To: Design
Subject: Kick-off, small pneumatic three-jaw parallel gripper

Factories that load small turned parts with their own robots need a compact air-driven gripper. Its three jaws must move together and keep the part centred. It has to grip shafts from outside and rings from inside. These plants run the cells around the clock and do their own repairs, so a worn gripper must be rebuildable in a plant workshop. We plan for 3,000 a year.

**Performance**
- Stroke: 3 mm per jaw.
- Grip at 5 bar, with fingers 20 mm long: 42 N per jaw closing, 47 N opening.
- Payload: 0.3 kg held by friction alone, with a coefficient of 0.1 and a safety factor of at least 3.
- Supply: filtered air, 2 to 6 bar, from a 5/2 valve on the robot.
- Duty: up to 120 full cycles a minute.
- Centring repeats within 0.05 mm.

**Room and mass**
- Within a 55 mm circle with the jaws open, and 45 mm high without fingers.
- No more than 160 g without fingers, fittings and switches.

**It must fit what the plants already have**
- Robot adapters with a 26 mm spigot, 1.5 mm high, and M4 screws on a 34 mm circle. Some adapters are screwed on from the gripper's side and some from the robot's side. A 3 mm dowel sits on the same circle, 30 degrees from a screw.
- Fingers held by two M3 screws 8 mm apart, with a 2 mm cross key midway between them and cheeks that straddle a 6 mm width.
- M5 air fittings.
- Round 4 mm cylinder switches, which must report both open and closed.

**Environment**
Indoors beside machine tools, -10 to 60 °C, with oil mist and stray chips.

Choice of processes and suppliers is open.

**Design reasoning**

**What 42 N at the fingertip asks of the cylinder**

At 5 bar the payload is easy: three jaws at 42 N with friction 0.1 hold 12.6 N, against 2.9 N of weight. The hard figure is the 42 N itself, because it acts 20 mm above the jaw and tries to cock the jaw in its guide. Much of the piston's force will go into friction.

The brief asks for nearly equal grip both ways. A spring return loses at once: a spring strong enough for one direction would eat the air's force in the other. So the cylinder is double-acting.

For the drive I compare bell cranks with a wedge. Three cranks need a pivot and two end joints each, nine wearing joints in all. A wedge with three sloping T-heads, each hooked in a slot in its jaw, has three, pushes and pulls, and ties the jaws together. I take the wedge.

The slope comes next. At 45 degrees, 200 N of net pull gives each jaw 67 N, and friction of 0.15 on the ramp leaves 49 N. The guide carries at least the 67 N of vertical load, which costs 10 N more, so 42 N is missed. At 3 mm out for 4 mm of piston travel (36.9 degrees from the axis), the ramp gives 66 N and guide friction takes about 20, leaving about 45 N. A steeper ramp would grip harder, but each extra millimetre of piston stroke costs height twice, in the cylinder and above the wedge.

The bore follows. With an 8 mm rod, a 20 mm bore pulls with 264 mm² x 0.5 MPa = 132 N, which is below 44 N per jaw after the ramp and before any seal or guide friction. A 25 mm bore pulls with 220 N and pushes with 245 N, of which I allow 20 N for the lip seals. For opening I estimate 49 N at the finger.

**One body for guides, cylinder and switches**

I put the cylinder under the jaws in a single body, 42 mm across and 37 mm high. It is 6061-T6, hard anodised so that steel jaws can slide in it. The two keyhole grooves for switches run its whole height, so they belong in an extruded bar; at 3,000 a year that saves cutting two undercut grooves in every piece. The bar is sawn, turned, milled and drilled.

The grooves leave 1.75 mm of wall to the bore, close enough for a switch to read a ring magnet on the piston. They also leave the thinnest walls: about 0.65 mm at the retaining ring's groove and beside two jaw guides. The ring's groove lies outside the cap's seal and sees no pressure.

The M4 through holes sit between the jaws under open notches, and M4 threads in the foot sit below the jaws, so both kinds of adapter fit. The pilot for the adapter's spigot and the cap's seat are one 26 mm bore. The pilot is 1.8 mm deep, which clears the 1.5 mm spigot and gives the ring's groove its edge.

**Jaws and wedge**

Each jaw has a flange 11.8 mm wide in a T-slot and a head 5.97 mm wide, which is both the guided width and the finger's locating width. The flange runs inward past the wedge's T-head to 3.3 mm from the axis. That gives about 16 mm of bearing length closed and 14 mm open. A flange as short as the 14 mm head would cock harder and lose grip. The play is 0.02 mm after anodising, and to hold it each jaw is ground to suit its own guide.

Jaws and wedge are 16MnCr5, milled or turned, case-hardened, and ground where they slide; the threads stay soft. The worst contact is the hook when closing starts from fully open. At 6 bar each jaw takes 265/3 = 88 N, or 147 N square to the ramp, on about 5 mm² of lip: 30 MPa, which is easy for hardened steel.

The rod runs in a bought oil-filled bronze bush, 8 x 12 x 4. The bush also closes the rod seal's groove, so the U-cup drops in from above and needn't be folded into a blind groove.

**Piston, cap and air**

The piston and cap are turned from 6061-T6 bar. The piston stops on the cap's boss when closed and under the cylinder's ceiling when open, 4 mm apart. Its hub stands 0.3 mm above the magnet, so the brittle magnet never takes the blow. The boss keeps a 1 mm gap under the piston, into which the lower port's 1.5 mm orifice opens. The upper port reaches the ceiling through a riser in the floor.

At 50 mm/s a stroke takes 0.08 s, so both strokes use 0.16 s of the 0.5 s cycle. The orifice then passes 1.96 cm³ in 0.08 s, about 14 m/s, which doesn't throttle it.

The cap is pushed outward by 533 mm² x 0.6 MPa = 320 N. A DIN 472 ring holds it and comes out with pliers. Both M5 ports are on one side, 40 degrees apart, straddling a bolt hole, so the two hoses leave together. There are no cables apart from the switches' own.

A laser-cut 304 cover, 1.5 mm thick, closes the wedge chamber between the jaws. The chamber breathes through a 0.5 mm relief under each jaw.

**Putting it together, and taking it apart**

1. The rod seal and then the bush go in from above.
2. The jaws slide in from outside and are left about 5 mm out.
3. The wedge comes down, its T-heads find the jaws' lips, and it draws all three jaws home.
4. The piston, with magnet and seals, goes in from below and is screwed to the rod. Its short stroke now keeps the jaws captive.
5. The cap, ring, cover and three M2 screws finish it.

For service, the supply is shut off, the air is vented at both check valves, the ring comes out, an M3 screw draws the cap out, and one M3 screw then frees the piston and its seals. The cap has a blind M3 thread for this, as air could shoot it out. The recess for the piston screw's head leaves 3.8 mm of metal and the thread's flat-bottomed hole takes 2.8, so 1 mm remains to carry 4.9 mm² x 0.6 MPa = 3 N. The rod seal is harder: it lies under the pressed bush, and the land below hides the bush's face, so the bush must be drawn upward with an internal puller and replaced. I accept that in return for a simple groove.

**Check against the brief**

- Stroke, 3 mm per jaw: met.
- Grip at 5 bar: not shown yet. I calculate about 45 N closing and 49 N opening at both ends of travel, but friction of 0.15 and the seals' 20 N are assumed, and only 3 N and 2 N are in hand. Both are to be measured before release; if either falls short, a steeper ramp must use some of the 5 mm of spare height. Longer fingers will grip less.
- Payload, 0.3 kg: met at 5 bar, with a factor of 12.6/2.9 = 4.3. Missed at 2 bar without a booster, as the net pull is 68 N instead of 200 and the factor falls to about 1.5. Where a plant's air can fall below 4 bar, the gripper therefore comes with a booster of more than 2:1, which goes ahead of the valve and holds 4 to 6 bar. At 4 bar 156 N of net pull gives a factor of 3.3; the booster takes room in the cell.
- Air, 2 to 6 bar: at 6 bar the contact pressure on the hooks is low by calculation; the bending of the jaws' lips, and the guides beside the thin walls, are to be tested. At 2 bar the pull is 88 N against about 20 N of seal friction; starting cold at -10 °C is to be tested. The upper 60 °C is well below the 100 °C or so that NBR bears.
- 120 cycles a minute: met on stroke time, 0.16 s of 0.5 s; what the valve, hoses and check valves add is to be measured. Wear is to be tested, for some 63 million cycles a year.
- Centring within 0.05 mm: to be tested. In each direction of grip the load takes up the play to one side, but the hooks have 0.04 mm of it and the rod 0.03 mm in its bush.
- Room: met without the air fittings and check valves, 48 mm of 55 across the open jaws and 40 mm of 45 high. With fittings it stays open: the ports' faces leave them 7.5 mm inside the circle, and usual M5 push-in fittings stand out further. The buyer must say whether the circle includes them; if so, lower ones must be found.
- Mass: met, at an estimated 140 g of the 160 allowed.
- Adapters, fingers and fittings: met, with M4 holes and a 3 mm dowel hole 30 degrees apart on 34 mm, M3 threads 8 mm apart astride a 2 mm key slot, the 5.97 mm head, and M5 ports.
- Switches: they fit; whether two of them separate cleanly over 4 mm of magnet travel is to be tested.
- Workshop repair: met for the seals and the bush, given a puller. Missed for a jaw or guide on its own: a new jaw must be ground to suit its guide, and a worn guide means a new body. Body and jaws are therefore sold as a ground set, with rod seal and bush fitted, so that the workshop only swaps them, though all four at once.
- Chips and oil mist: to be tested. The cover and the jaws' noses shield the chamber with the jaws closed, but up to 3 mm of each notch is uncovered as they open, and nothing seals the guides.

Two more weak spots remain. The ramps don't lock themselves, so the part is dropped if the air fails and nothing traps it. The gripper therefore comes with a piloted check valve for each port, opened by the pressure in the other hose and with a hand vent for service; how long they hold the part has to be tested. And if one finger touches first, the bush takes a side load that I estimate at up to 14 MPa, about the usual limit for sintered bronze in motion. The endurance test must include it, and if the bush wears, a longer one is needed.

The model below shows the gripper alone, without check valves or booster. Both must be ready at its release, and so must the spare set, as workshop repair rests on it.

design.py (build123d, millimetres) builds the pieces and their assembly, and ends with product, the parts list, where each made piece names the folder of its shop programs. Its other words: bodies: what moves as one, the first standing still; joins: how the copies of a body hold; joints: a tree, each at 0 in the pose drawn; flexible: thin and springy; stops: copies that meet at the end of a range; loops: pins that close a linkage; order: each copy with the way it comes from, and how far; show: about six seconds of the product at work; stands: false if it is held, hung or bolted down; mounted: what a wall, door or bench holds; along: threaded on before the wire is fixed; yearly: how many are made in a year; spec: the ratings, loads, sizes and flows of such a product; aside: pushed off its place meanwhile; drives: what moves each axis; tools: tool points with their payload.

FILE: design.py
"""Three-jaw parallel air gripper: 25 mm bore, double-acting, wedge-hook drive, 3 mm of stroke a jaw."""

from math import atan2, cos, degrees, radians, sin, sqrt, tan

from build123d import *


# Drive
JAW_ANGLES = (-90, 30, 150)
JAW_STROKE = 3
PISTON_STROKE = 4
RAMP_ANGLE = degrees(atan2(JAW_STROKE, PISTON_STROKE))
LEAD_IN = 0.3
EDGE_BREAK = 0.2
DRILL_POINT = 140
PITCH = {2: 0.4, 3: 0.5, 4: 0.7, 5: 0.8}

# Fits; aluminium is drawn as cut, before it is anodised
COAT = 0.025  # what hard anodising takes from a bore or a slot
GUIDE_PLAY = 0.02 + COAT  # each jaw is ground to suit its anodised guide
ROD_PLAY, BUSH_GRIP = 0.03, 0.03  # the rod in its bush, and the bush in its masked seat
PLAY = 0.08  # of pieces that are slipped together

# Body
BODY_D, BODY_H = 42, 37
BODY_R = BODY_D / 2
BEVEL_W, BEVEL_ANGLE = 2.5, 30
BEVEL_H = BEVEL_W * tan(radians(BEVEL_ANGLE))
GUIDE_Z, GUIDE_W, GUIDE_H = 28, 12.2, 5
JAW_W = 5.97  # 6 h9, which locates the finger sideways
GUIDE_NECK = JAW_W + GUIDE_PLAY
GUIDE_START = 7.5  # centre of the T-slot's round inner end
RELIEF_DEPTH = 0.5
BOLT_ANGLES = tuple(a + 60 for a in JAW_ANGLES)
BOLT_R, BOLT_HOLE = 17, 4.5  # three M4 socket screws on PCD 34
NOTCH_W, NOTCH_DEPTH = 8, 10
NOTCH_Z = BODY_H - NOTCH_DEPTH
BOLT_CHAMFER = 0.4
MOUNT_M, MOUNT_THREAD, MOUNT_DRILL = 4, 6, 8  # M4 on PCD 34 in the foot
DOWEL_D, DOWEL_DEPTH, DOWEL_ANGLE = 3.04, 3, 120  # anodised it is 3.015, which is 3 H9, for an ISO 2338 m6 pin
DOWEL_DRILL, DOWEL_DRILL_DEPTH = 2.9, 3.6

# Grooves for round 4 mm cylinder switches
SWITCH_SPREAD = 27
SWITCH_ANGLES = (BOLT_ANGLES[2] - SWITCH_SPREAD, BOLT_ANGLES[2] + SWITCH_SPREAD)
SWITCH_R, SWITCH_D, SWITCH_NECK = 16.5, 4.5, 3.6
MOUTH_R, MOUTH_W, GROOVE_FILLET = 19.5, 5.6, 0.4

# Cylinder, from the foot upward
PILOT_D, PILOT_DEPTH = 26, 1.8  # 26 H9, for the spigot of the robot's adapter
SEAT_D = PILOT_D + 2 * COAT  # pilot and cap seat are one bore; anodised it is 26.025, the middle of H9
RING_T, RING_GROOVE_D, RING_GROOVE_W = 1.2, 27.2, 1.3  # DIN 472 for a bore of 26, whose edge margin is the pilot
CAP_Z, RING_TOP = PILOT_DEPTH + RING_T, PILOT_DEPTH + RING_GROOVE_W
CAP_T, CAP_BOSS_D, CAP_BOSS_H = 4, 12, 1
SEAT_Z = RING_TOP + CAP_T
BORE, ROD_BORE = 25, 8
ENTRY_D, ENTRY_Z, ENTRY_TAPER = 25.5, 8.4, 0.7  # lets the piston seal pass the lower orifice unsqueezed
SEAT_CONE = (SEAT_D - ENTRY_D) / 2  # stops the cap
PISTON_Z = CAP_Z + CAP_T + CAP_BOSS_H
PISTON_H = 7
CEILING_Z = PISTON_Z + PISTON_H + PISTON_STROKE

# Sliding lip seals (inside, outside, width), static O-rings (bore, cord), and their grooves
PISTON_SEAL, ROD_SEAL = (20, BORE, 2.2), (ROD_BORE, 11, 2)
LIP_T, LIP_PRELOAD, SEAL_FLOAT = 0.4, 0.2, 0.2  # a free lip stands 0.2 beyond the face that it seals
CAP_SEAL, SCREW_SEAL = (23.5, 1.5), (3.5, 1.2)
SEAL_GROOVE_W = 2
PISTON_GROOVE_W = PISTON_SEAL[2] + SEAL_FLOAT
ROD_GROOVE_D, ROD_GROOVE_W = ROD_SEAL[1], ROD_SEAL[2] + SEAL_FLOAT
SCREW_SEAL_D, SCREW_SEAL_DEPTH = 6, 0.95

# Floor, from the cylinder upward: a land that the rod doesn't touch, the rod seal, and the bush that closes its groove
LAND_D, LAND_T = 8.3, 0.8
BUSH_D, BUSH_L = 12, 4  # in a seat of 12 H7
TAPER_W, TAPER_L = 0.1, 0.3  # lead-in of the bush and of the seal's groove
ROD_SEAL_Z = CEILING_Z + LAND_T
BUSH_Z = ROD_SEAL_Z + ROD_GROOVE_W
CHAMBER_Z, CHAMBER_D = BUSH_Z + BUSH_L, 13  # the middle of the wedge's room

# Air ports M5 x 0.8 (angle, height)
PORT_SPREAD = 20
CLOSE_PORT, OPEN_PORT = (BOLT_ANGLES[0] - PORT_SPREAD, 22), (BOLT_ANGLES[0] + PORT_SPREAD, 8)
SPOT_D, SPOT_R = 10, 20
PORT_M = 5
PORT_THREAD, PORT_DRILL = 5, 6.2
ORIFICE_D, RISER_D, RISER_R = 1.5, 2, 10.5  # the drillings behind the ports
ORIFICE_DEPTH = {CLOSE_PORT: SPOT_R - RISER_R, OPEN_PORT: SPOT_R - BORE / 2 + 1}
ORIFICE_DROP = {CLOSE_PORT: 0, OPEN_PORT: 0.5}  # the lower one opens between cap and piston
RISER_DEPTH = CLOSE_PORT[1] - CEILING_Z + 1

# Cover
RECESS_D = 23.5
COVER_T = 1.5
COVER_D = RECESS_D - 0.3
COVER_NOTCH_R, COVER_NOTCH_W = 5.7, 6.4
SCREW_R, SCREW_M, SCREW_HOLE, SCREW_SINK = 8.6, 2, 2.4, 4.4
SCREW_HEAD_D, TORX_D, TORX_LOBE = 3.8, 2.2, 0.6
SCREW_L, SCREW_RIM, TORX_DEPTH = 5, 0.3, 0.8
SCREW_THREAD, SCREW_DRILL = 4.2, 5
COVER_Z = BODY_H - COVER_T

# Wedge; ramps are placed by their distance from the middle of its top face
CLEAR = 0.3  # between faces that must not touch
HOOK_W, HOOK_WEB = 5.7, 3  # a T-head and the web that carries it
ARM_TIP, ARM_FILLET, WEDGE_HEAD_H = 10.2, 6, 4.7
TIP_TAPER_W, TIP_TAPER_L = 0.4, 1.5  # leads each arm into its slot in the body
POCKET_R = ARM_TIP - 1  # centre of the round end of an arm's pocket
ROD_D, ROD_SOCKET = ROD_BORE - ROD_PLAY, 1.5
UNDERCUT_D, UNDERCUT_W = 7.5, 0.8  # run-out for the grinding wheel; it stays above the bush's running face
WEDGE_Z = PISTON_Z + PISTON_H - ROD_SOCKET
WEDGE_TOP = COVER_Z - CLEAR - PISTON_STROKE
WEDGE_H = WEDGE_TOP - WEDGE_Z
ROD_L = WEDGE_H - WEDGE_HEAD_H
RAMP_ROOT, RAMP_PULL, RAMP_PUSH = 0.6, 4.2, 6.8  # far wall of the groove under a T-head, and the head's two faces
HOOK_LEAD_H, HOOK_LEAD_ANGLE = 0.7, 30  # lead-in at the lower end of a T-head
HOOK_KNEE_X = RAMP_PULL / cos(radians(RAMP_ANGLE)) + (WEDGE_HEAD_H - HOOK_LEAD_H) * tan(radians(RAMP_ANGLE))
HOOK_LEAD_L = HOOK_LEAD_H / tan(radians(HOOK_LEAD_ANGLE))
ROD_M, ROD_THREAD, ROD_DRILL = 3, 6, 7.5

# Jaw; x counts from the gripper's axis with the jaw closed, z from its sole
JAW_H, JAW_L = 12, 14
JAW_INNER = BODY_R - JAW_L
FLANGE_W, FLANGE_H = 11.8, GUIDE_H - GUIDE_PLAY
FLANGE_CORNER = 0.4
KEY_X, KEY_W, KEY_DEPTH = BODY_R - JAW_L / 2, 2, 2  # 2 H9 slot that locates the finger
FINGER_M, FINGER_PITCH = 3, 8
FINGER_THREAD, FINGER_DRILL = 5, 6
FINGER_XS = (KEY_X - FINGER_PITCH / 2, KEY_X + FINGER_PITCH / 2)
JAW_Z = GUIDE_Z + GUIDE_PLAY / 2
FORK_X = 3.3  # the flanges run on past the wedge's T-head to here
NOSE_X, NOSE_H = COVER_NOTCH_R, COVER_Z - CLEAR - GUIDE_Z  # the nose floors the cover's notch
HOOK_Z = WEDGE_TOP - JAW_Z
HOOK_PLAY = 0.04  # between ground faces
SLOT_LIP, SLOT_FLOOR = RAMP_PULL - HOOK_PLAY / 2, RAMP_PUSH + HOOK_PLAY / 2
HOOK_SLOT_W, HOOK_NECK_W = 6.25, HOOK_WEB + CLEAR
FLARE_W, FLARE_L = 0.5, 1.8  # leads the wedge's web in between the lips
JAW_SET_OUT = 5  # a jaw that stands 4.5 to 5.5 out is hooked by the wedge as that comes down

# Piston, its magnet and its screw
PISTON_D = BORE - 2 * PLAY
MAGNET_D, MAGNET_BORE, MAGNET_T = 24, 18, 2
HUB_D, HUB_H = MAGNET_BORE - 2 * PLAY, MAGNET_T + CLEAR
PISTON_SEAL_Z = (PISTON_H - HUB_H) / 2
SOCKET_D = ROD_D + PLAY
HEAD_BORE_D, HEAD_BORE_DEPTH, PISTON_HOLE = 6, 2.2, 3.4
BOLT_L, BOLT_HEAD_D, BOLT_HEAD_H, BOLT_KEY = 8, 5.5, 3, 2.5  # ISO 4762 M3

# Cap and retaining ring
CAP_D = SEAT_D - PLAY
CAP_RECESS_D, CAP_RECESS_DEPTH = 7, 1.2  # clears the head of the piston screw
PULL_M, PULL_THREAD, PULL_DRILL = 3, 2, 2.8  # a screw here draws the cap out; 1 mm of metal is left below the recess
RING_BORE, RING_OFFSET, RING_GAP = 22.8, 0.6, 6
LUG_R, LUG_ANGLE, LUG_D, LUG_HOLE = 11.6, 24, 3.6, 2

REACH = 30  # length of a cut that runs out into the air
UP = (Align.CENTER, Align.CENTER, Align.MIN)
OUTWARD = (Align.MIN, Align.CENTER)


def polar(r, angle, z=0):
    return [r * cos(radians(angle)), r * sin(radians(angle)), z]


def spokes(r, angles, z=0):
    """Places on a circle, each with its x pointing outward."""
    return [Rot(0, 0, a) * Pos(r, 0, z) for a in angles]


def ramp_plane(top, angle=0):
    """The section of a ramp: x across it, y outward from its faces, z down along it."""
    return Plane((0, 0, top), x_dir=polar(1, angle + 90), z_dir=polar(JAW_STROKE, angle, -PISTON_STROKE))


def port_plane(angle, z):
    return Plane(polar(SPOT_R, angle, z), z_dir=polar(1, angle))


def point_length(d):
    return d / 2 / tan(radians(DRILL_POINT / 2))


def turned(*corners):
    """The solid that a half section (radius, z) sweeps about z."""
    with BuildPart(mode=Mode.PRIVATE) as solid:
        with BuildSketch(Plane.XZ):
            with BuildLine():
                Polyline(*corners, close=True)
            make_face()
        revolve(axis=Axis.Z)
    return solid.part


def drilled(d, depth):
    """The room of a blind hole, from z = 0 downward."""
    return turned((0, 0), (d / 2, 0), (d / 2, -depth), (0, -depth - point_length(d)))


def stepped(d, depth, core, core_depth, flat=False):
    """The room of a chamfered blind hole whose pilot drilling goes deeper."""
    return turned((0, 0), (d / 2 + LEAD_IN, 0), (d / 2, -LEAD_IN), (d / 2, -depth), (core / 2, -depth),
                  (core / 2, -core_depth), (0, -core_depth - (0 if flat else point_length(core))))


def tapped(m, thread, drill, flat=False):
    return stepped(m, thread, m - PITCH[m], drill, flat)


def body_section():
    """The extruded bar: round, with two switch grooves."""
    with BuildSketch(mode=Mode.PRIVATE) as bar:
        Circle(BODY_R)
        with Locations(*spokes(SWITCH_R, SWITCH_ANGLES)):
            Circle(SWITCH_D / 2, mode=Mode.SUBTRACT)
            Rectangle(REACH, SWITCH_NECK, align=OUTWARD, mode=Mode.SUBTRACT)
        with Locations(*spokes(MOUTH_R, SWITCH_ANGLES)):
            Rectangle(REACH, MOUTH_W, align=OUTWARD, mode=Mode.SUBTRACT)
        fillet(bar.vertices().filter_by(lambda v: v.X < 0), GROOVE_FILLET)
    return bar.sketch


def make_body():
    with BuildPart() as body:
        extrude(body_section(), BODY_H)
        # Top bevel and foot chamfer
        add(turned((BODY_R - BEVEL_W, BODY_H), (BODY_R + BEVEL_W, BODY_H), (BODY_R + BEVEL_W, BODY_H - 2 * BEVEL_H)), mode=Mode.SUBTRACT)
        add(turned((BODY_R - LEAD_IN, 0), (BODY_R + LEAD_IN, 0), (BODY_R + LEAD_IN, 2 * LEAD_IN)), mode=Mode.SUBTRACT)
        # The cover's recess; below it the wedge chamber, bush seat, seal groove, cylinder and cap seat
        add(turned((0, 0), (SEAT_D / 2 + LEAD_IN, 0), (SEAT_D / 2, 2 * LEAD_IN), (SEAT_D / 2, RING_TOP),
                   (SEAT_D / 2 + LEAD_IN, RING_TOP), (SEAT_D / 2, RING_TOP + 2 * LEAD_IN), (SEAT_D / 2, SEAT_Z - SEAT_CONE),
                   (ENTRY_D / 2, SEAT_Z), (ENTRY_D / 2, ENTRY_Z), (BORE / 2, ENTRY_Z + ENTRY_TAPER), (BORE / 2, CEILING_Z),
                   (LAND_D / 2, CEILING_Z), (LAND_D / 2, ROD_SEAL_Z), (ROD_GROOVE_D / 2, ROD_SEAL_Z),
                   (ROD_GROOVE_D / 2, BUSH_Z - TAPER_L), (ROD_GROOVE_D / 2 + TAPER_W, BUSH_Z), (BUSH_D / 2, BUSH_Z),
                   (BUSH_D / 2, CHAMBER_Z - LEAD_IN), (BUSH_D / 2 + EDGE_BREAK, CHAMBER_Z), (CHAMBER_D / 2, CHAMBER_Z),
                   (CHAMBER_D / 2, COVER_Z - LEAD_IN), (CHAMBER_D / 2 + LEAD_IN, COVER_Z), (RECESS_D / 2, COVER_Z),
                   (RECESS_D / 2, BODY_H - EDGE_BREAK), (RECESS_D / 2 + EDGE_BREAK, BODY_H), (0, BODY_H)), mode=Mode.SUBTRACT)
        # Pockets for the wedge's arms
        with BuildSketch(Plane.XY.offset(CHAMBER_Z)):
            with Locations(*spokes(POCKET_R / 2, JAW_ANGLES)):
                SlotCenterToCenter(POCKET_R, GUIDE_NECK)
        extrude(amount=GUIDE_Z - CHAMBER_Z, mode=Mode.SUBTRACT)
        # Groove of the retaining ring
        with Locations((0, 0, PILOT_DEPTH)):
            Cylinder(RING_GROOVE_D / 2, RING_GROOVE_W, align=UP, mode=Mode.SUBTRACT)
        # Jaw guides: the neck goes on below the T-slot as a relief
        with BuildSketch(Plane.XY.offset(GUIDE_Z - RELIEF_DEPTH)):
            with Locations(*spokes(0, JAW_ANGLES)):
                Rectangle(REACH, GUIDE_NECK, align=OUTWARD)
        extrude(amount=REACH, mode=Mode.SUBTRACT)
        with BuildSketch(Plane.XY.offset(GUIDE_Z)):
            with Locations(*spokes(GUIDE_START + REACH / 2, JAW_ANGLES)):
                SlotCenterToCenter(REACH, GUIDE_W)
        extrude(amount=GUIDE_H, mode=Mode.SUBTRACT)
        # Chamfers under the lips clear the roots of the jaws' flanges
        with Locations(*spokes(REACH / 2, JAW_ANGLES, GUIDE_Z + GUIDE_H)):
            side = sqrt(2) * (GUIDE_NECK / 2 + LEAD_IN)
            Box(REACH, side, side, rotation=(45, 0, 0), mode=Mode.SUBTRACT)
        # Bolt notches and through holes
        with BuildSketch(Plane.XY.offset(NOTCH_Z)):
            with Locations(*spokes(BOLT_R + REACH / 2, BOLT_ANGLES)):
                SlotCenterToCenter(REACH, NOTCH_W)
        extrude(amount=REACH, mode=Mode.SUBTRACT)
        with Locations(*spokes(BOLT_R, BOLT_ANGLES, NOTCH_Z)):
            CounterSinkHole(BOLT_HOLE / 2, BOLT_HOLE / 2 + BOLT_CHAMFER, counter_sink_angle=90)
        # Threads of the cover screws
        with Locations(*spokes(SCREW_R, BOLT_ANGLES, COVER_Z)):
            add(drilled(SCREW_M - PITCH[SCREW_M], SCREW_DRILL), mode=Mode.SUBTRACT)
            Hole(SCREW_M / 2, SCREW_THREAD)
        # Mounting threads and dowel hole in the foot
        with Locations(*[place * Rot(180, 0, 0) for place in spokes(BOLT_R, JAW_ANGLES)]):
            add(tapped(MOUNT_M, MOUNT_THREAD, MOUNT_DRILL), mode=Mode.SUBTRACT)
        with Locations(Pos(*polar(BOLT_R, DOWEL_ANGLE)) * Rot(180, 0, 0)):
            add(stepped(DOWEL_D, DOWEL_DEPTH, DOWEL_DRILL, DOWEL_DRILL_DEPTH), mode=Mode.SUBTRACT)
        # Air ports
        for port in (CLOSE_PORT, OPEN_PORT):
            with Locations(port_plane(*port)):
                Cylinder(SPOT_D / 2, REACH, align=UP, mode=Mode.SUBTRACT)
                add(tapped(PORT_M, PORT_THREAD, PORT_DRILL, flat=True), mode=Mode.SUBTRACT)
            with Locations(port_plane(port[0], port[1] - ORIFICE_DROP[port])):
                add(drilled(ORIFICE_D, ORIFICE_DEPTH[port]), mode=Mode.SUBTRACT)
        # Riser from the cylinder's ceiling to the closing port
        with Locations(Pos(*polar(RISER_R, CLOSE_PORT[0], CEILING_Z)) * Rot(180, 0, 0)):
            add(drilled(RISER_D, RISER_DEPTH), mode=Mode.SUBTRACT)
    return body.part


def jaw_plan():
    """The flange seen from below: flush with the body outside, and following the guide's round end inside."""
    with BuildSketch(mode=Mode.PRIVATE) as plan:
        with Locations((GUIDE_START + REACH / 2, 0)):
            SlotCenterToCenter(REACH, FLANGE_W)
        with Locations((FORK_X, 0)):
            Rectangle(REACH, REACH, align=OUTWARD, mode=Mode.INTERSECT)
        Circle(BODY_R, mode=Mode.INTERSECT)
        chamfer(plan.vertices().filter_by(lambda v: v.X > KEY_X and abs(v.Y) > JAW_W / 2), FLANGE_CORNER)
    return plan.sketch


def head_plan():
    """The part of the jaw that stands up through the guide's neck."""
    with BuildSketch(mode=Mode.PRIVATE) as plan:
        with Locations((JAW_INNER, 0)):
            Rectangle(REACH, JAW_W, align=OUTWARD)
        Circle(BODY_R, mode=Mode.INTERSECT)
        corners = plan.vertices().group_by(Axis.Y)
        chamfer(corners[0] + corners[-1], EDGE_BREAK)
    return plan.sketch


def make_jaw():
    with BuildPart() as jaw:
        # Flange, chamfered on every edge that runs in the guide
        extrude(jaw_plan(), FLANGE_H)
        sole, *_, top = jaw.edges().group_by(Axis.Z)
        chamfer(sole + top.filter_by(lambda e: e.geom_type == GeomType.LINE or e.center().X < KEY_X), LEAD_IN)
        # Head, and its nose below the cover
        extrude(Plane.XY.offset(FLANGE_H) * head_plan(), JAW_H - FLANGE_H)
        with Locations((NOSE_X, 0, FLANGE_H)):
            Box(KEY_X - NOSE_X, JAW_W, NOSE_H - FLANGE_H, align=(*OUTWARD, Align.MIN))
        # Finger mount
        with Locations((KEY_X, 0, JAW_H - KEY_DEPTH)):
            Box(KEY_W, REACH, REACH, align=UP, mode=Mode.SUBTRACT)
        chamfer(jaw.edges().group_by(Axis.Z)[-1], EDGE_BREAK)
        with Locations(*[(x, 0, JAW_H) for x in FINGER_XS]):
            add(tapped(FINGER_M, FINGER_THREAD, FINGER_DRILL), mode=Mode.SUBTRACT)
        # Sloping T-slot between the flanges: its floor is pushed to open, its lips are pulled to close
        ramp = ramp_plane(HOOK_Z)
        with BuildSketch(ramp):
            with Locations((0, SLOT_FLOOR)):
                Rectangle(HOOK_SLOT_W, SLOT_FLOOR - SLOT_LIP, align=(Align.CENTER, Align.MAX))
                Rectangle(HOOK_NECK_W, REACH, align=(Align.CENTER, Align.MAX))
        extrude(amount=REACH, both=True, mode=Mode.SUBTRACT)
        # Flare at the upper end of the lips
        with BuildSketch(Plane(ramp.origin, x_dir=ramp.z_dir, z_dir=ramp.y_dir)):
            half = HOOK_NECK_W / 2
            Polygon((0, -half - FLARE_W), (FLARE_L, -half), (FLARE_L, half), (0, half + FLARE_W), align=None)
        extrude(amount=SLOT_LIP, mode=Mode.SUBTRACT)
    return jaw.part


def wedge_plan():
    """Three arms with tapered tips, one toward each jaw."""
    half, shoulder = HOOK_W / 2, ARM_TIP - TIP_TAPER_L
    with BuildSketch(mode=Mode.PRIVATE) as plan:
        with Locations(*spokes(0, JAW_ANGLES)):
            Polygon((0, -half), (shoulder, -half), (ARM_TIP, TIP_TAPER_W - half), (ARM_TIP, half - TIP_TAPER_W),
                    (shoulder, half), (0, half), align=None)
        fillet(plan.vertices().sort_by_distance((0, 0, 0))[:len(JAW_ANGLES)], ARM_FILLET)
    return plan.sketch


def make_wedge():
    """Rod and three-armed head in one; each arm ends in a sloping T-head"""
    with BuildPart() as wedge:
        extrude(Plane.XY.offset(ROD_L) * wedge_plan(), WEDGE_HEAD_H)
        for angle in JAW_ANGLES:
            # The T-head's outer face, and a groove on each side of its web
            with BuildSketch(ramp_plane(WEDGE_H, angle)):
                with Locations((0, RAMP_PUSH)):
                    Rectangle(REACH, REACH, align=(Align.CENTER, Align.MIN))
                with Locations((0, (RAMP_ROOT + RAMP_PULL) / 2)):
                    with GridLocations(HOOK_WEB + HOOK_W, 0, 2, 1):
                        Rectangle(HOOK_W, RAMP_PULL - RAMP_ROOT)
            extrude(amount=REACH, both=True, mode=Mode.SUBTRACT)
            # A shallow vee across the arm's underside: its outer flank is the lead-in that finds the jaw's lips
            with BuildSketch(Plane(polar(HOOK_KNEE_X, angle, ROD_L), x_dir=polar(1, angle), z_dir=polar(1, angle - 90))):
                Polygon((-HOOK_LEAD_L, 0), (HOOK_LEAD_L, 0), (0, HOOK_LEAD_H), align=None)
            extrude(amount=HOOK_W, both=True, mode=Mode.SUBTRACT)
        add(turned((0, 0), (ROD_D / 2 - LEAD_IN, 0), (ROD_D / 2, 2 * LEAD_IN), (ROD_D / 2, ROD_L - UNDERCUT_W),
                   (UNDERCUT_D / 2, ROD_L - UNDERCUT_W), (UNDERCUT_D / 2, ROD_L), (0, ROD_L)))
        with Locations(Rot(180, 0, 0)):
            add(tapped(ROD_M, ROD_THREAD, ROD_DRILL), mode=Mode.SUBTRACT)
    return wedge.part


def make_piston():
    """A sealed disc with a hub for the magnet"""
    with BuildPart() as piston:
        Cylinder(PISTON_D / 2, PISTON_H - HUB_H, align=UP)
        chamfer(piston.edges().filter_by(GeomType.CIRCLE), LEAD_IN)
        Cylinder(HUB_D / 2, PISTON_H, align=UP)
        chamfer(piston.edges().sort_by(Axis.Z)[-1], LEAD_IN)
        with BuildSketch(Plane.XY.offset(PISTON_SEAL_Z)):
            Circle(BORE / 2)
            Circle(PISTON_SEAL[0] / 2, mode=Mode.SUBTRACT)
        extrude(amount=PISTON_GROOVE_W / 2, both=True, mode=Mode.SUBTRACT)
        # Socket for the rod, with the screw's seal under it
        with Locations((0, 0, PISTON_H)):
            Hole(SOCKET_D / 2, ROD_SOCKET)
            CounterBoreHole(PISTON_HOLE / 2, SCREW_SEAL_D / 2, ROD_SOCKET + SCREW_SEAL_DEPTH)
        chamfer(piston.edges().group_by(Axis.Z)[-1].sort_by(SortBy.RADIUS)[0], LEAD_IN)
        Cylinder(HEAD_BORE_D / 2, HEAD_BORE_DEPTH, align=UP, mode=Mode.SUBTRACT)
    return piston.part


def make_cap():
    """Closes the cylinder; its boss stops the piston and leaves room for the air"""
    with BuildPart() as cap:
        Cylinder(CAP_D / 2, CAP_T, align=UP)
        chamfer(cap.edges().sort_by(Axis.Z)[-1], SEAT_CONE)
        Cylinder(CAP_BOSS_D / 2, CAP_T + CAP_BOSS_H, align=UP)
        chamfer(cap.edges().sort_by(Axis.Z)[-1], LEAD_IN)
        with BuildSketch(Plane.XY.offset(CAP_T / 2)):
            Circle(SEAT_D / 2)
            Circle(CAP_SEAL[0] / 2, mode=Mode.SUBTRACT)
        extrude(amount=SEAL_GROOVE_W / 2, both=True, mode=Mode.SUBTRACT)
        with Locations((0, 0, CAP_T + CAP_BOSS_H)):
            Hole(CAP_RECESS_D / 2, CAP_RECESS_DEPTH)
        # Blind thread in the underside, for drawing the cap out
        with Locations(Rot(180, 0, 0)):
            add(tapped(PULL_M, PULL_THREAD, PULL_DRILL, flat=True), mode=Mode.SUBTRACT)
    return cap.part


def make_cover():
    with BuildPart() as cover:
        with BuildSketch():
            Circle(COVER_D / 2)
            with Locations(*spokes(COVER_NOTCH_R, JAW_ANGLES)):
                Rectangle(REACH, COVER_NOTCH_W, align=OUTWARD, mode=Mode.SUBTRACT)
        extrude(amount=COVER_T)
        with Locations(*spokes(SCREW_R, BOLT_ANGLES, COVER_T)):
            CounterSinkHole(SCREW_HOLE / 2, SCREW_SINK / 2, counter_sink_angle=90)
    return cover.part


def make_cover_screw():
    """Countersunk Torx screw with the head sizes of ISO 14581, its top at z = 0."""
    neck = SCREW_RIM + (SCREW_HEAD_D - SCREW_M) / 2
    with BuildPart() as screw:
        add(turned((0, 0), (SCREW_HEAD_D / 2, 0), (SCREW_HEAD_D / 2, -SCREW_RIM), (SCREW_M / 2, -neck),
                   (SCREW_M / 2, -SCREW_L), (0, -SCREW_L)))
        with BuildSketch() as socket:
            Circle(TORX_D / 2)
            with PolarLocations(TORX_D / 2, 6):
                Circle(TORX_LOBE / 2, mode=Mode.SUBTRACT)
            fillet(socket.vertices(), TORX_LOBE / 4)
        extrude(amount=-TORX_DEPTH, mode=Mode.SUBTRACT)
    return screw.part


def make_piston_screw():
    with BuildPart() as screw:
        Cylinder(BOLT_HEAD_D / 2, BOLT_HEAD_H, align=UP)
        Cylinder(ROD_M / 2, BOLT_L, align=(Align.CENTER, Align.CENTER, Align.MAX))
        with BuildSketch(Plane.XY.offset(BOLT_HEAD_H)):
            RegularPolygon(BOLT_KEY / 2, 6, major_radius=False)
        extrude(amount=-BOLT_HEAD_H / 2, mode=Mode.SUBTRACT)
    return screw.part


def make_magnet_ring():
    with BuildPart() as magnet:
        Cylinder(MAGNET_D / 2, MAGNET_T, align=UP)
        Hole(MAGNET_BORE / 2)
    return magnet.part


def make_retaining_ring():
    with BuildPart() as ring:
        with BuildSketch():
            Circle(RING_GROOVE_D / 2)
            with Locations((RING_OFFSET, 0)):
                Circle(RING_BORE / 2, mode=Mode.SUBTRACT)
            Rectangle(REACH, RING_GAP, align=OUTWARD, mode=Mode.SUBTRACT)
            with Locations(*spokes(LUG_R, (-LUG_ANGLE, LUG_ANGLE))):
                Circle(LUG_D / 2)
                Circle(LUG_HOLE / 2, mode=Mode.SUBTRACT)
        extrude(amount=RING_T)
    return ring.part


def make_rod_bush():
    """Its bore is 8 H7 once it is pressed in."""
    r, bore = (BUSH_D + BUSH_GRIP) / 2, ROD_BORE / 2
    end = [(bore, LEAD_IN), (bore + LEAD_IN, 0), (r - TAPER_W, 0), (r, TAPER_L)]
    with BuildPart() as bush:
        add(turned(*end, *[(x, BUSH_L - z) for x, z in reversed(end)]))
    return bush.part


def make_rod_seal():
    """U-cup, drawn free; its lips point down, toward the air."""
    inner, outer, width = ROD_SEAL[0] / 2, ROD_SEAL[1] / 2, ROD_SEAL[2]
    lip = [(SEAL_FLOAT / 2, width), (-LIP_PRELOAD, LIP_T), (LIP_T - LIP_PRELOAD, 0), (SEAL_FLOAT / 2 + LIP_T, width - 2 * LIP_T)]
    with BuildPart() as seal:
        add(turned(*[(inner + r, z) for r, z in lip], *[(outer - r, z) for r, z in reversed(lip)]))
    return seal.part


def make_piston_seal():
    """A ring with a lip toward each side, drawn free."""
    inner, outer, half = (size / 2 for size in PISTON_SEAL)
    side = [(inner - LIP_PRELOAD, half), ((inner + outer) / 2, half), (outer - 2 * LIP_T, LIP_T), (outer - 1.5 * LIP_T, LIP_T),
            (outer + LIP_PRELOAD - LIP_T, half), (outer + LIP_PRELOAD, half - LIP_T)]
    with BuildPart() as seal:
        add(turned(*[(r, -z) for r, z in side], (PISTON_D / 2, 0), *reversed(side)))
    return seal.part


def make_o_ring(bore, cord):
    with BuildPart() as ring:
        Torus((bore + cord) / 2, cord / 2)
    return ring.part


if __name__ == "__main__":
    jaw, cover_screw = make_jaw(), make_cover_screw()
    assembly = Compound(children=[
        Location() * make_body(),  # Body-1
        *[place * jaw for place in spokes(0, JAW_ANGLES, JAW_Z)],  # Jaw
        Location((0, 0, WEDGE_Z)) * make_wedge(),  # Wedge-1
        Location((0, 0, PISTON_Z)) * make_piston(),  # Piston-1
        Location((0, 0, PISTON_Z + PISTON_H - HUB_H)) * make_magnet_ring(),  # Magnet ring-1
        Location((0, 0, PISTON_Z + HEAD_BORE_DEPTH), (180, 0, 0)) * make_piston_screw(),  # Piston screw-1
        Location((0, 0, PISTON_Z + PISTON_SEAL_Z)) * make_piston_seal(),  # Piston seal-1
        Location((0, 0, WEDGE_Z - SCREW_SEAL_DEPTH / 2)) * make_o_ring(*SCREW_SEAL),  # Screw seal-1
        Location((0, 0, ROD_SEAL_Z + SEAL_FLOAT)) * make_rod_seal(),  # Rod seal-1
        Location((0, 0, BUSH_Z)) * make_rod_bush(),  # Rod bush-1
        Location((0, 0, CAP_Z)) * make_cap(),  # Cap-1
        Location((0, 0, CAP_Z + CAP_T / 2)) * make_o_ring(*CAP_SEAL),  # Cap seal-1
        Location((0, 0, PILOT_DEPTH)) * make_retaining_ring(),  # Retaining ring-1
        Location((0, 0, COVER_Z)) * make_cover(),  # Cover-1
        *[place * cover_screw for place in spokes(SCREW_R, BOLT_ANGLES, BODY_H)],  # Cover screw
    ])

# Ratings: at 5 bar the piston pulls with 220 N and pushes with 245, of which the lip seals take about 20.
# The flanges bear over 16 mm closed and 14 mm open, so that with friction 0.15 a finger of 20 mm closes with 45 N
# (rated 42) and opens with 49 N (rated 47); at 6 bar and freshly greased it gives up to 77 and 85 N.
# One jaw that touches first loads the bush with 14 MPa at most. Only air keeps the grip: the ramps don't lock themselves.
RATED_PULL, RATED_PUSH, PEAK_PULL, MOST_BAR = 220, 245, 265, 6
GRIP, PEAK_GRIP, BORE_GRIP, PEAK_BORE_GRIP, FINGER_L = 42, 77, 47, 85, 20
GRIP_Z = JAW_Z + JAW_H + FINGER_L
JAWS = list(enumerate(JAW_ANGLES, 1))
ABOVE, BELOW = [0, 0, 1], [0, 0, -1]

product = {
    "name": "Pneumatic three-jaw parallel gripper, 25 mm bore",
    "yearly": 3000,
    "pieces": {
        "Body": {"folder": "body", "material": "aluminium 6061-T6", "finish": "#c6c7be anodised aluminium"},
        "Jaw": {"folder": "jaw", "material": "case-hardening steel 16MnCr5", "finish": "#504a43 blackened steel"},
        "Wedge": {"folder": "wedge", "material": "case-hardening steel 16MnCr5", "finish": "blackened steel"},
        "Piston": {"folder": "piston", "material": "aluminium 6061-T6", "finish": "anodised aluminium"},
        "Cap": {"folder": "cap", "material": "aluminium 6061-T6", "finish": "anodised aluminium"},
        "Cover": {"folder": "cover", "material": "stainless steel 304", "finish": "#9c9896 stainless steel"},
        "Cover screw": {"bought": f"countersunk Torx screw M{SCREW_M}x{SCREW_L}", "material": "steel", "finish": "zinc steel",
                        "threads": [{"male": True, "d": SCREW_M, "pitch": PITCH[SCREW_M],
                                     "from": [0, 0, -COVER_T], "to": [0, 0, -SCREW_L]}]},
        "Piston screw": {"bought": f"ISO4762 M{ROD_M}x{BOLT_L}"},
        "Magnet ring": {"bought": f"bonded NdFeB ring magnet {MAGNET_D} x {MAGNET_BORE} x {MAGNET_T}",
                        "material": "bonded NdFeB", "finish": "black paint", "grams": 3},
        "Retaining ring": {"bought": f"DIN 472 internal circlip {PILOT_D} x {RING_T}", "material": "spring steel",
                           "finish": "blackened steel", "flexible": True},
        "Rod bush": {"bought": f"oil-filled sintered bronze plain bush {ROD_BORE} x {BUSH_D} x {BUSH_L}",
                     "material": "sintered bronze", "finish": "bronze"},
        "Rod seal": {"bought": "pneumatic U-cup lip seal {} x {} x {}".format(*ROD_SEAL), "material": "rubber NBR",
                     "finish": "black rubber"},
        "Piston seal": {"bought": "pneumatic double-acting piston lip seal {} x {} x {}".format(*PISTON_SEAL),
                        "material": "rubber NBR", "finish": "black rubber"},
        **{name: {"bought": f"ORING {bore}x{cord}", "material": "rubber NBR"} for name, (bore, cord) in
           {"Cap seal": CAP_SEAL, "Screw seal": SCREW_SEAL}.items()},
    },
    "bodies": {
        "frame": ["Body-1"],
        "piston": ["Piston-1", "Wedge-1", "Magnet ring-1", "Piston screw-1", "Piston seal-1", "Screw seal-1"],
        **{f"jaw {n}": [f"Jaw-{n}"] for n, _ in JAWS},
    },
    "joins": [["Rod bush-1", "Body-1", "press"], ["Magnet ring-1", "Piston-1", "glue"],
              ["Piston screw-1", "Wedge-1", "glue"], *[[f"Cover screw-{n}", "Body-1", "glue"] for n, _ in JAWS]],
    "joints": [
        {"name": "piston", "type": "slide", "on": "frame", "moves": "piston", "at": [0, 0, CEILING_Z], "axis": ABOVE,
         "range": [0, PISTON_STROKE]},
        *[{"name": f"jaw {n}", "type": "slide", "on": "frame", "moves": f"jaw {n}",
           "at": polar(KEY_X, a, GUIDE_Z + GUIDE_H / 2), "axis": polar(1, a), "range": [0, JAW_STROKE]} for n, a in JAWS],
    ],
    "stops": [{"joint": "piston", "at": 0, "between": ["Piston-1", "Cap-1"]},
              {"joint": "piston", "at": PISTON_STROKE, "between": ["Piston-1", "Body-1"]}],
    "loops": [{"type": "slot", "between": ["piston", f"jaw {n}"], "axis": polar(1, a + 90),
               "at": ramp_plane(WEDGE_TOP, a).from_local_coords((0, (RAMP_PULL + RAMP_PUSH) / 2, RAMP_PUSH)),
               "along": ramp_plane(WEDGE_TOP, a).z_dir} for n, a in JAWS],
    # Air at 2 to 6 bar from the robot's 5/2 valve: the lower port opens, the upper one closes. There are no electrics.
    "drives": [{"joint": "piston", "by": ["Body-1", "Piston-1"], "rated": RATED_PULL, "peak": PEAK_PULL, "speed": 50}],
    "tools": [{"on": "Jaw-1", "at": polar(JAW_INNER, JAW_ANGLES[0], GRIP_Z), "payload_kg": 0.3}],
    "order": [
        {"put": ["Body-1"]},
        {"put": ["Rod seal-1"], "from": ABOVE, "travel": 20},
        {"put": ["Rod bush-1"], "from": ABOVE, "travel": 20},
        *[{"put": [f"Jaw-{n}"], "from": polar(1, a), "travel": 25} for n, a in JAWS],
        # The jaws are left standing out. The bush centres the wedge and the body's slots clock it; its T-heads pass
        # the jaws' noses and land on their lips, and the last 6 mm of its way down draw all three jaws home.
        {"put": ["Wedge-1"], "from": ABOVE, "travel": 30,
         "aside": {f"Jaw-{n}": polar(JAW_SET_OUT, a) for n, a in JAWS}},
        {"group": "piston", "steps": [
            {"put": ["Piston-1"]},
            {"put": ["Magnet ring-1"], "from": ABOVE, "travel": 10},
            {"put": ["Piston seal-1"], "from": BELOW, "travel": 10},
            {"put": ["Screw seal-1"], "from": ABOVE, "travel": 10}]},
        {"put": ["@piston"], "from": BELOW, "travel": 25},
        {"put": ["Piston screw-1"], "from": BELOW, "travel": 25},
        {"group": "cap", "steps": [{"put": ["Cap-1"]}, {"put": ["Cap seal-1"], "from": ABOVE, "travel": 10}]},
        {"put": ["@cap"], "from": BELOW, "travel": 15},
        {"put": ["Retaining ring-1"], "from": BELOW, "travel": 10},
        {"put": ["Cover-1"], "from": ABOVE, "travel": 10},
        {"put": [f"Cover screw-{n}" for n, _ in JAWS], "from": ABOVE, "travel": 12},
    ],
    "show": [{"move": {"piston": PISTON_STROKE}, "seconds": 1.2}, {"move": {"piston": PISTON_STROKE / 2}, "seconds": 0.8},
             {"move": {"piston": PISTON_STROKE}, "seconds": 0.8}, {"move": {"piston": 0}, "seconds": 1.2},
             {"move": {"piston": PISTON_STROKE}, "seconds": 1}, {"move": {"piston": 0}, "seconds": 1}],
    "stands": False,
    "mounted": ["Body-1"],
    "spec": {
        "size": [BODY_D, BODY_D, GUIDE_Z + JAW_H],
        "grams": 140,
        "mates": [["Body-1", "M5"], ["Body-1", "PCD 34"], ["Jaw-1", "M3"]],
        # Each jaw has a third of the piston's force; it grips a shaft by closing and a bore by opening
        "work": [{"drive": "piston", "by": "fluid", "out": f"jaw {n}", "travel": JAW_STROKE, "newtons": grip, "rated": force / len(JAWS)}
                 for grip, force in ((GRIP, RATED_PULL), (BORE_GRIP, RATED_PUSH)) for n, _ in JAWS],
        "loads": [{"in": "Body-1", "bar": MOST_BAR},
                  *[{"on": f"Jaw-{n}", "newtons": grip, "way": polar(way, a), "at": polar(JAW_INNER, a, GRIP_Z)}
                    for grip, way in ((PEAK_GRIP, 1), (PEAK_BORE_GRIP, -1)) for n, a in JAWS]],
        # Each port feeds one side of the piston and vents it again; "out" is that closed room
        "flows": [{"of": "air", "bar": MOST_BAR, "in": polar(SPOT_R - 3, *port), "out": [0, RISER_R, z], "open": {"piston": 0}, "bore": 1}
                  for port, z in ((CLOSE_PORT, CEILING_Z - 1), (OPEN_PORT, PISTON_Z - CAP_BOSS_H / 2))],
    },
}
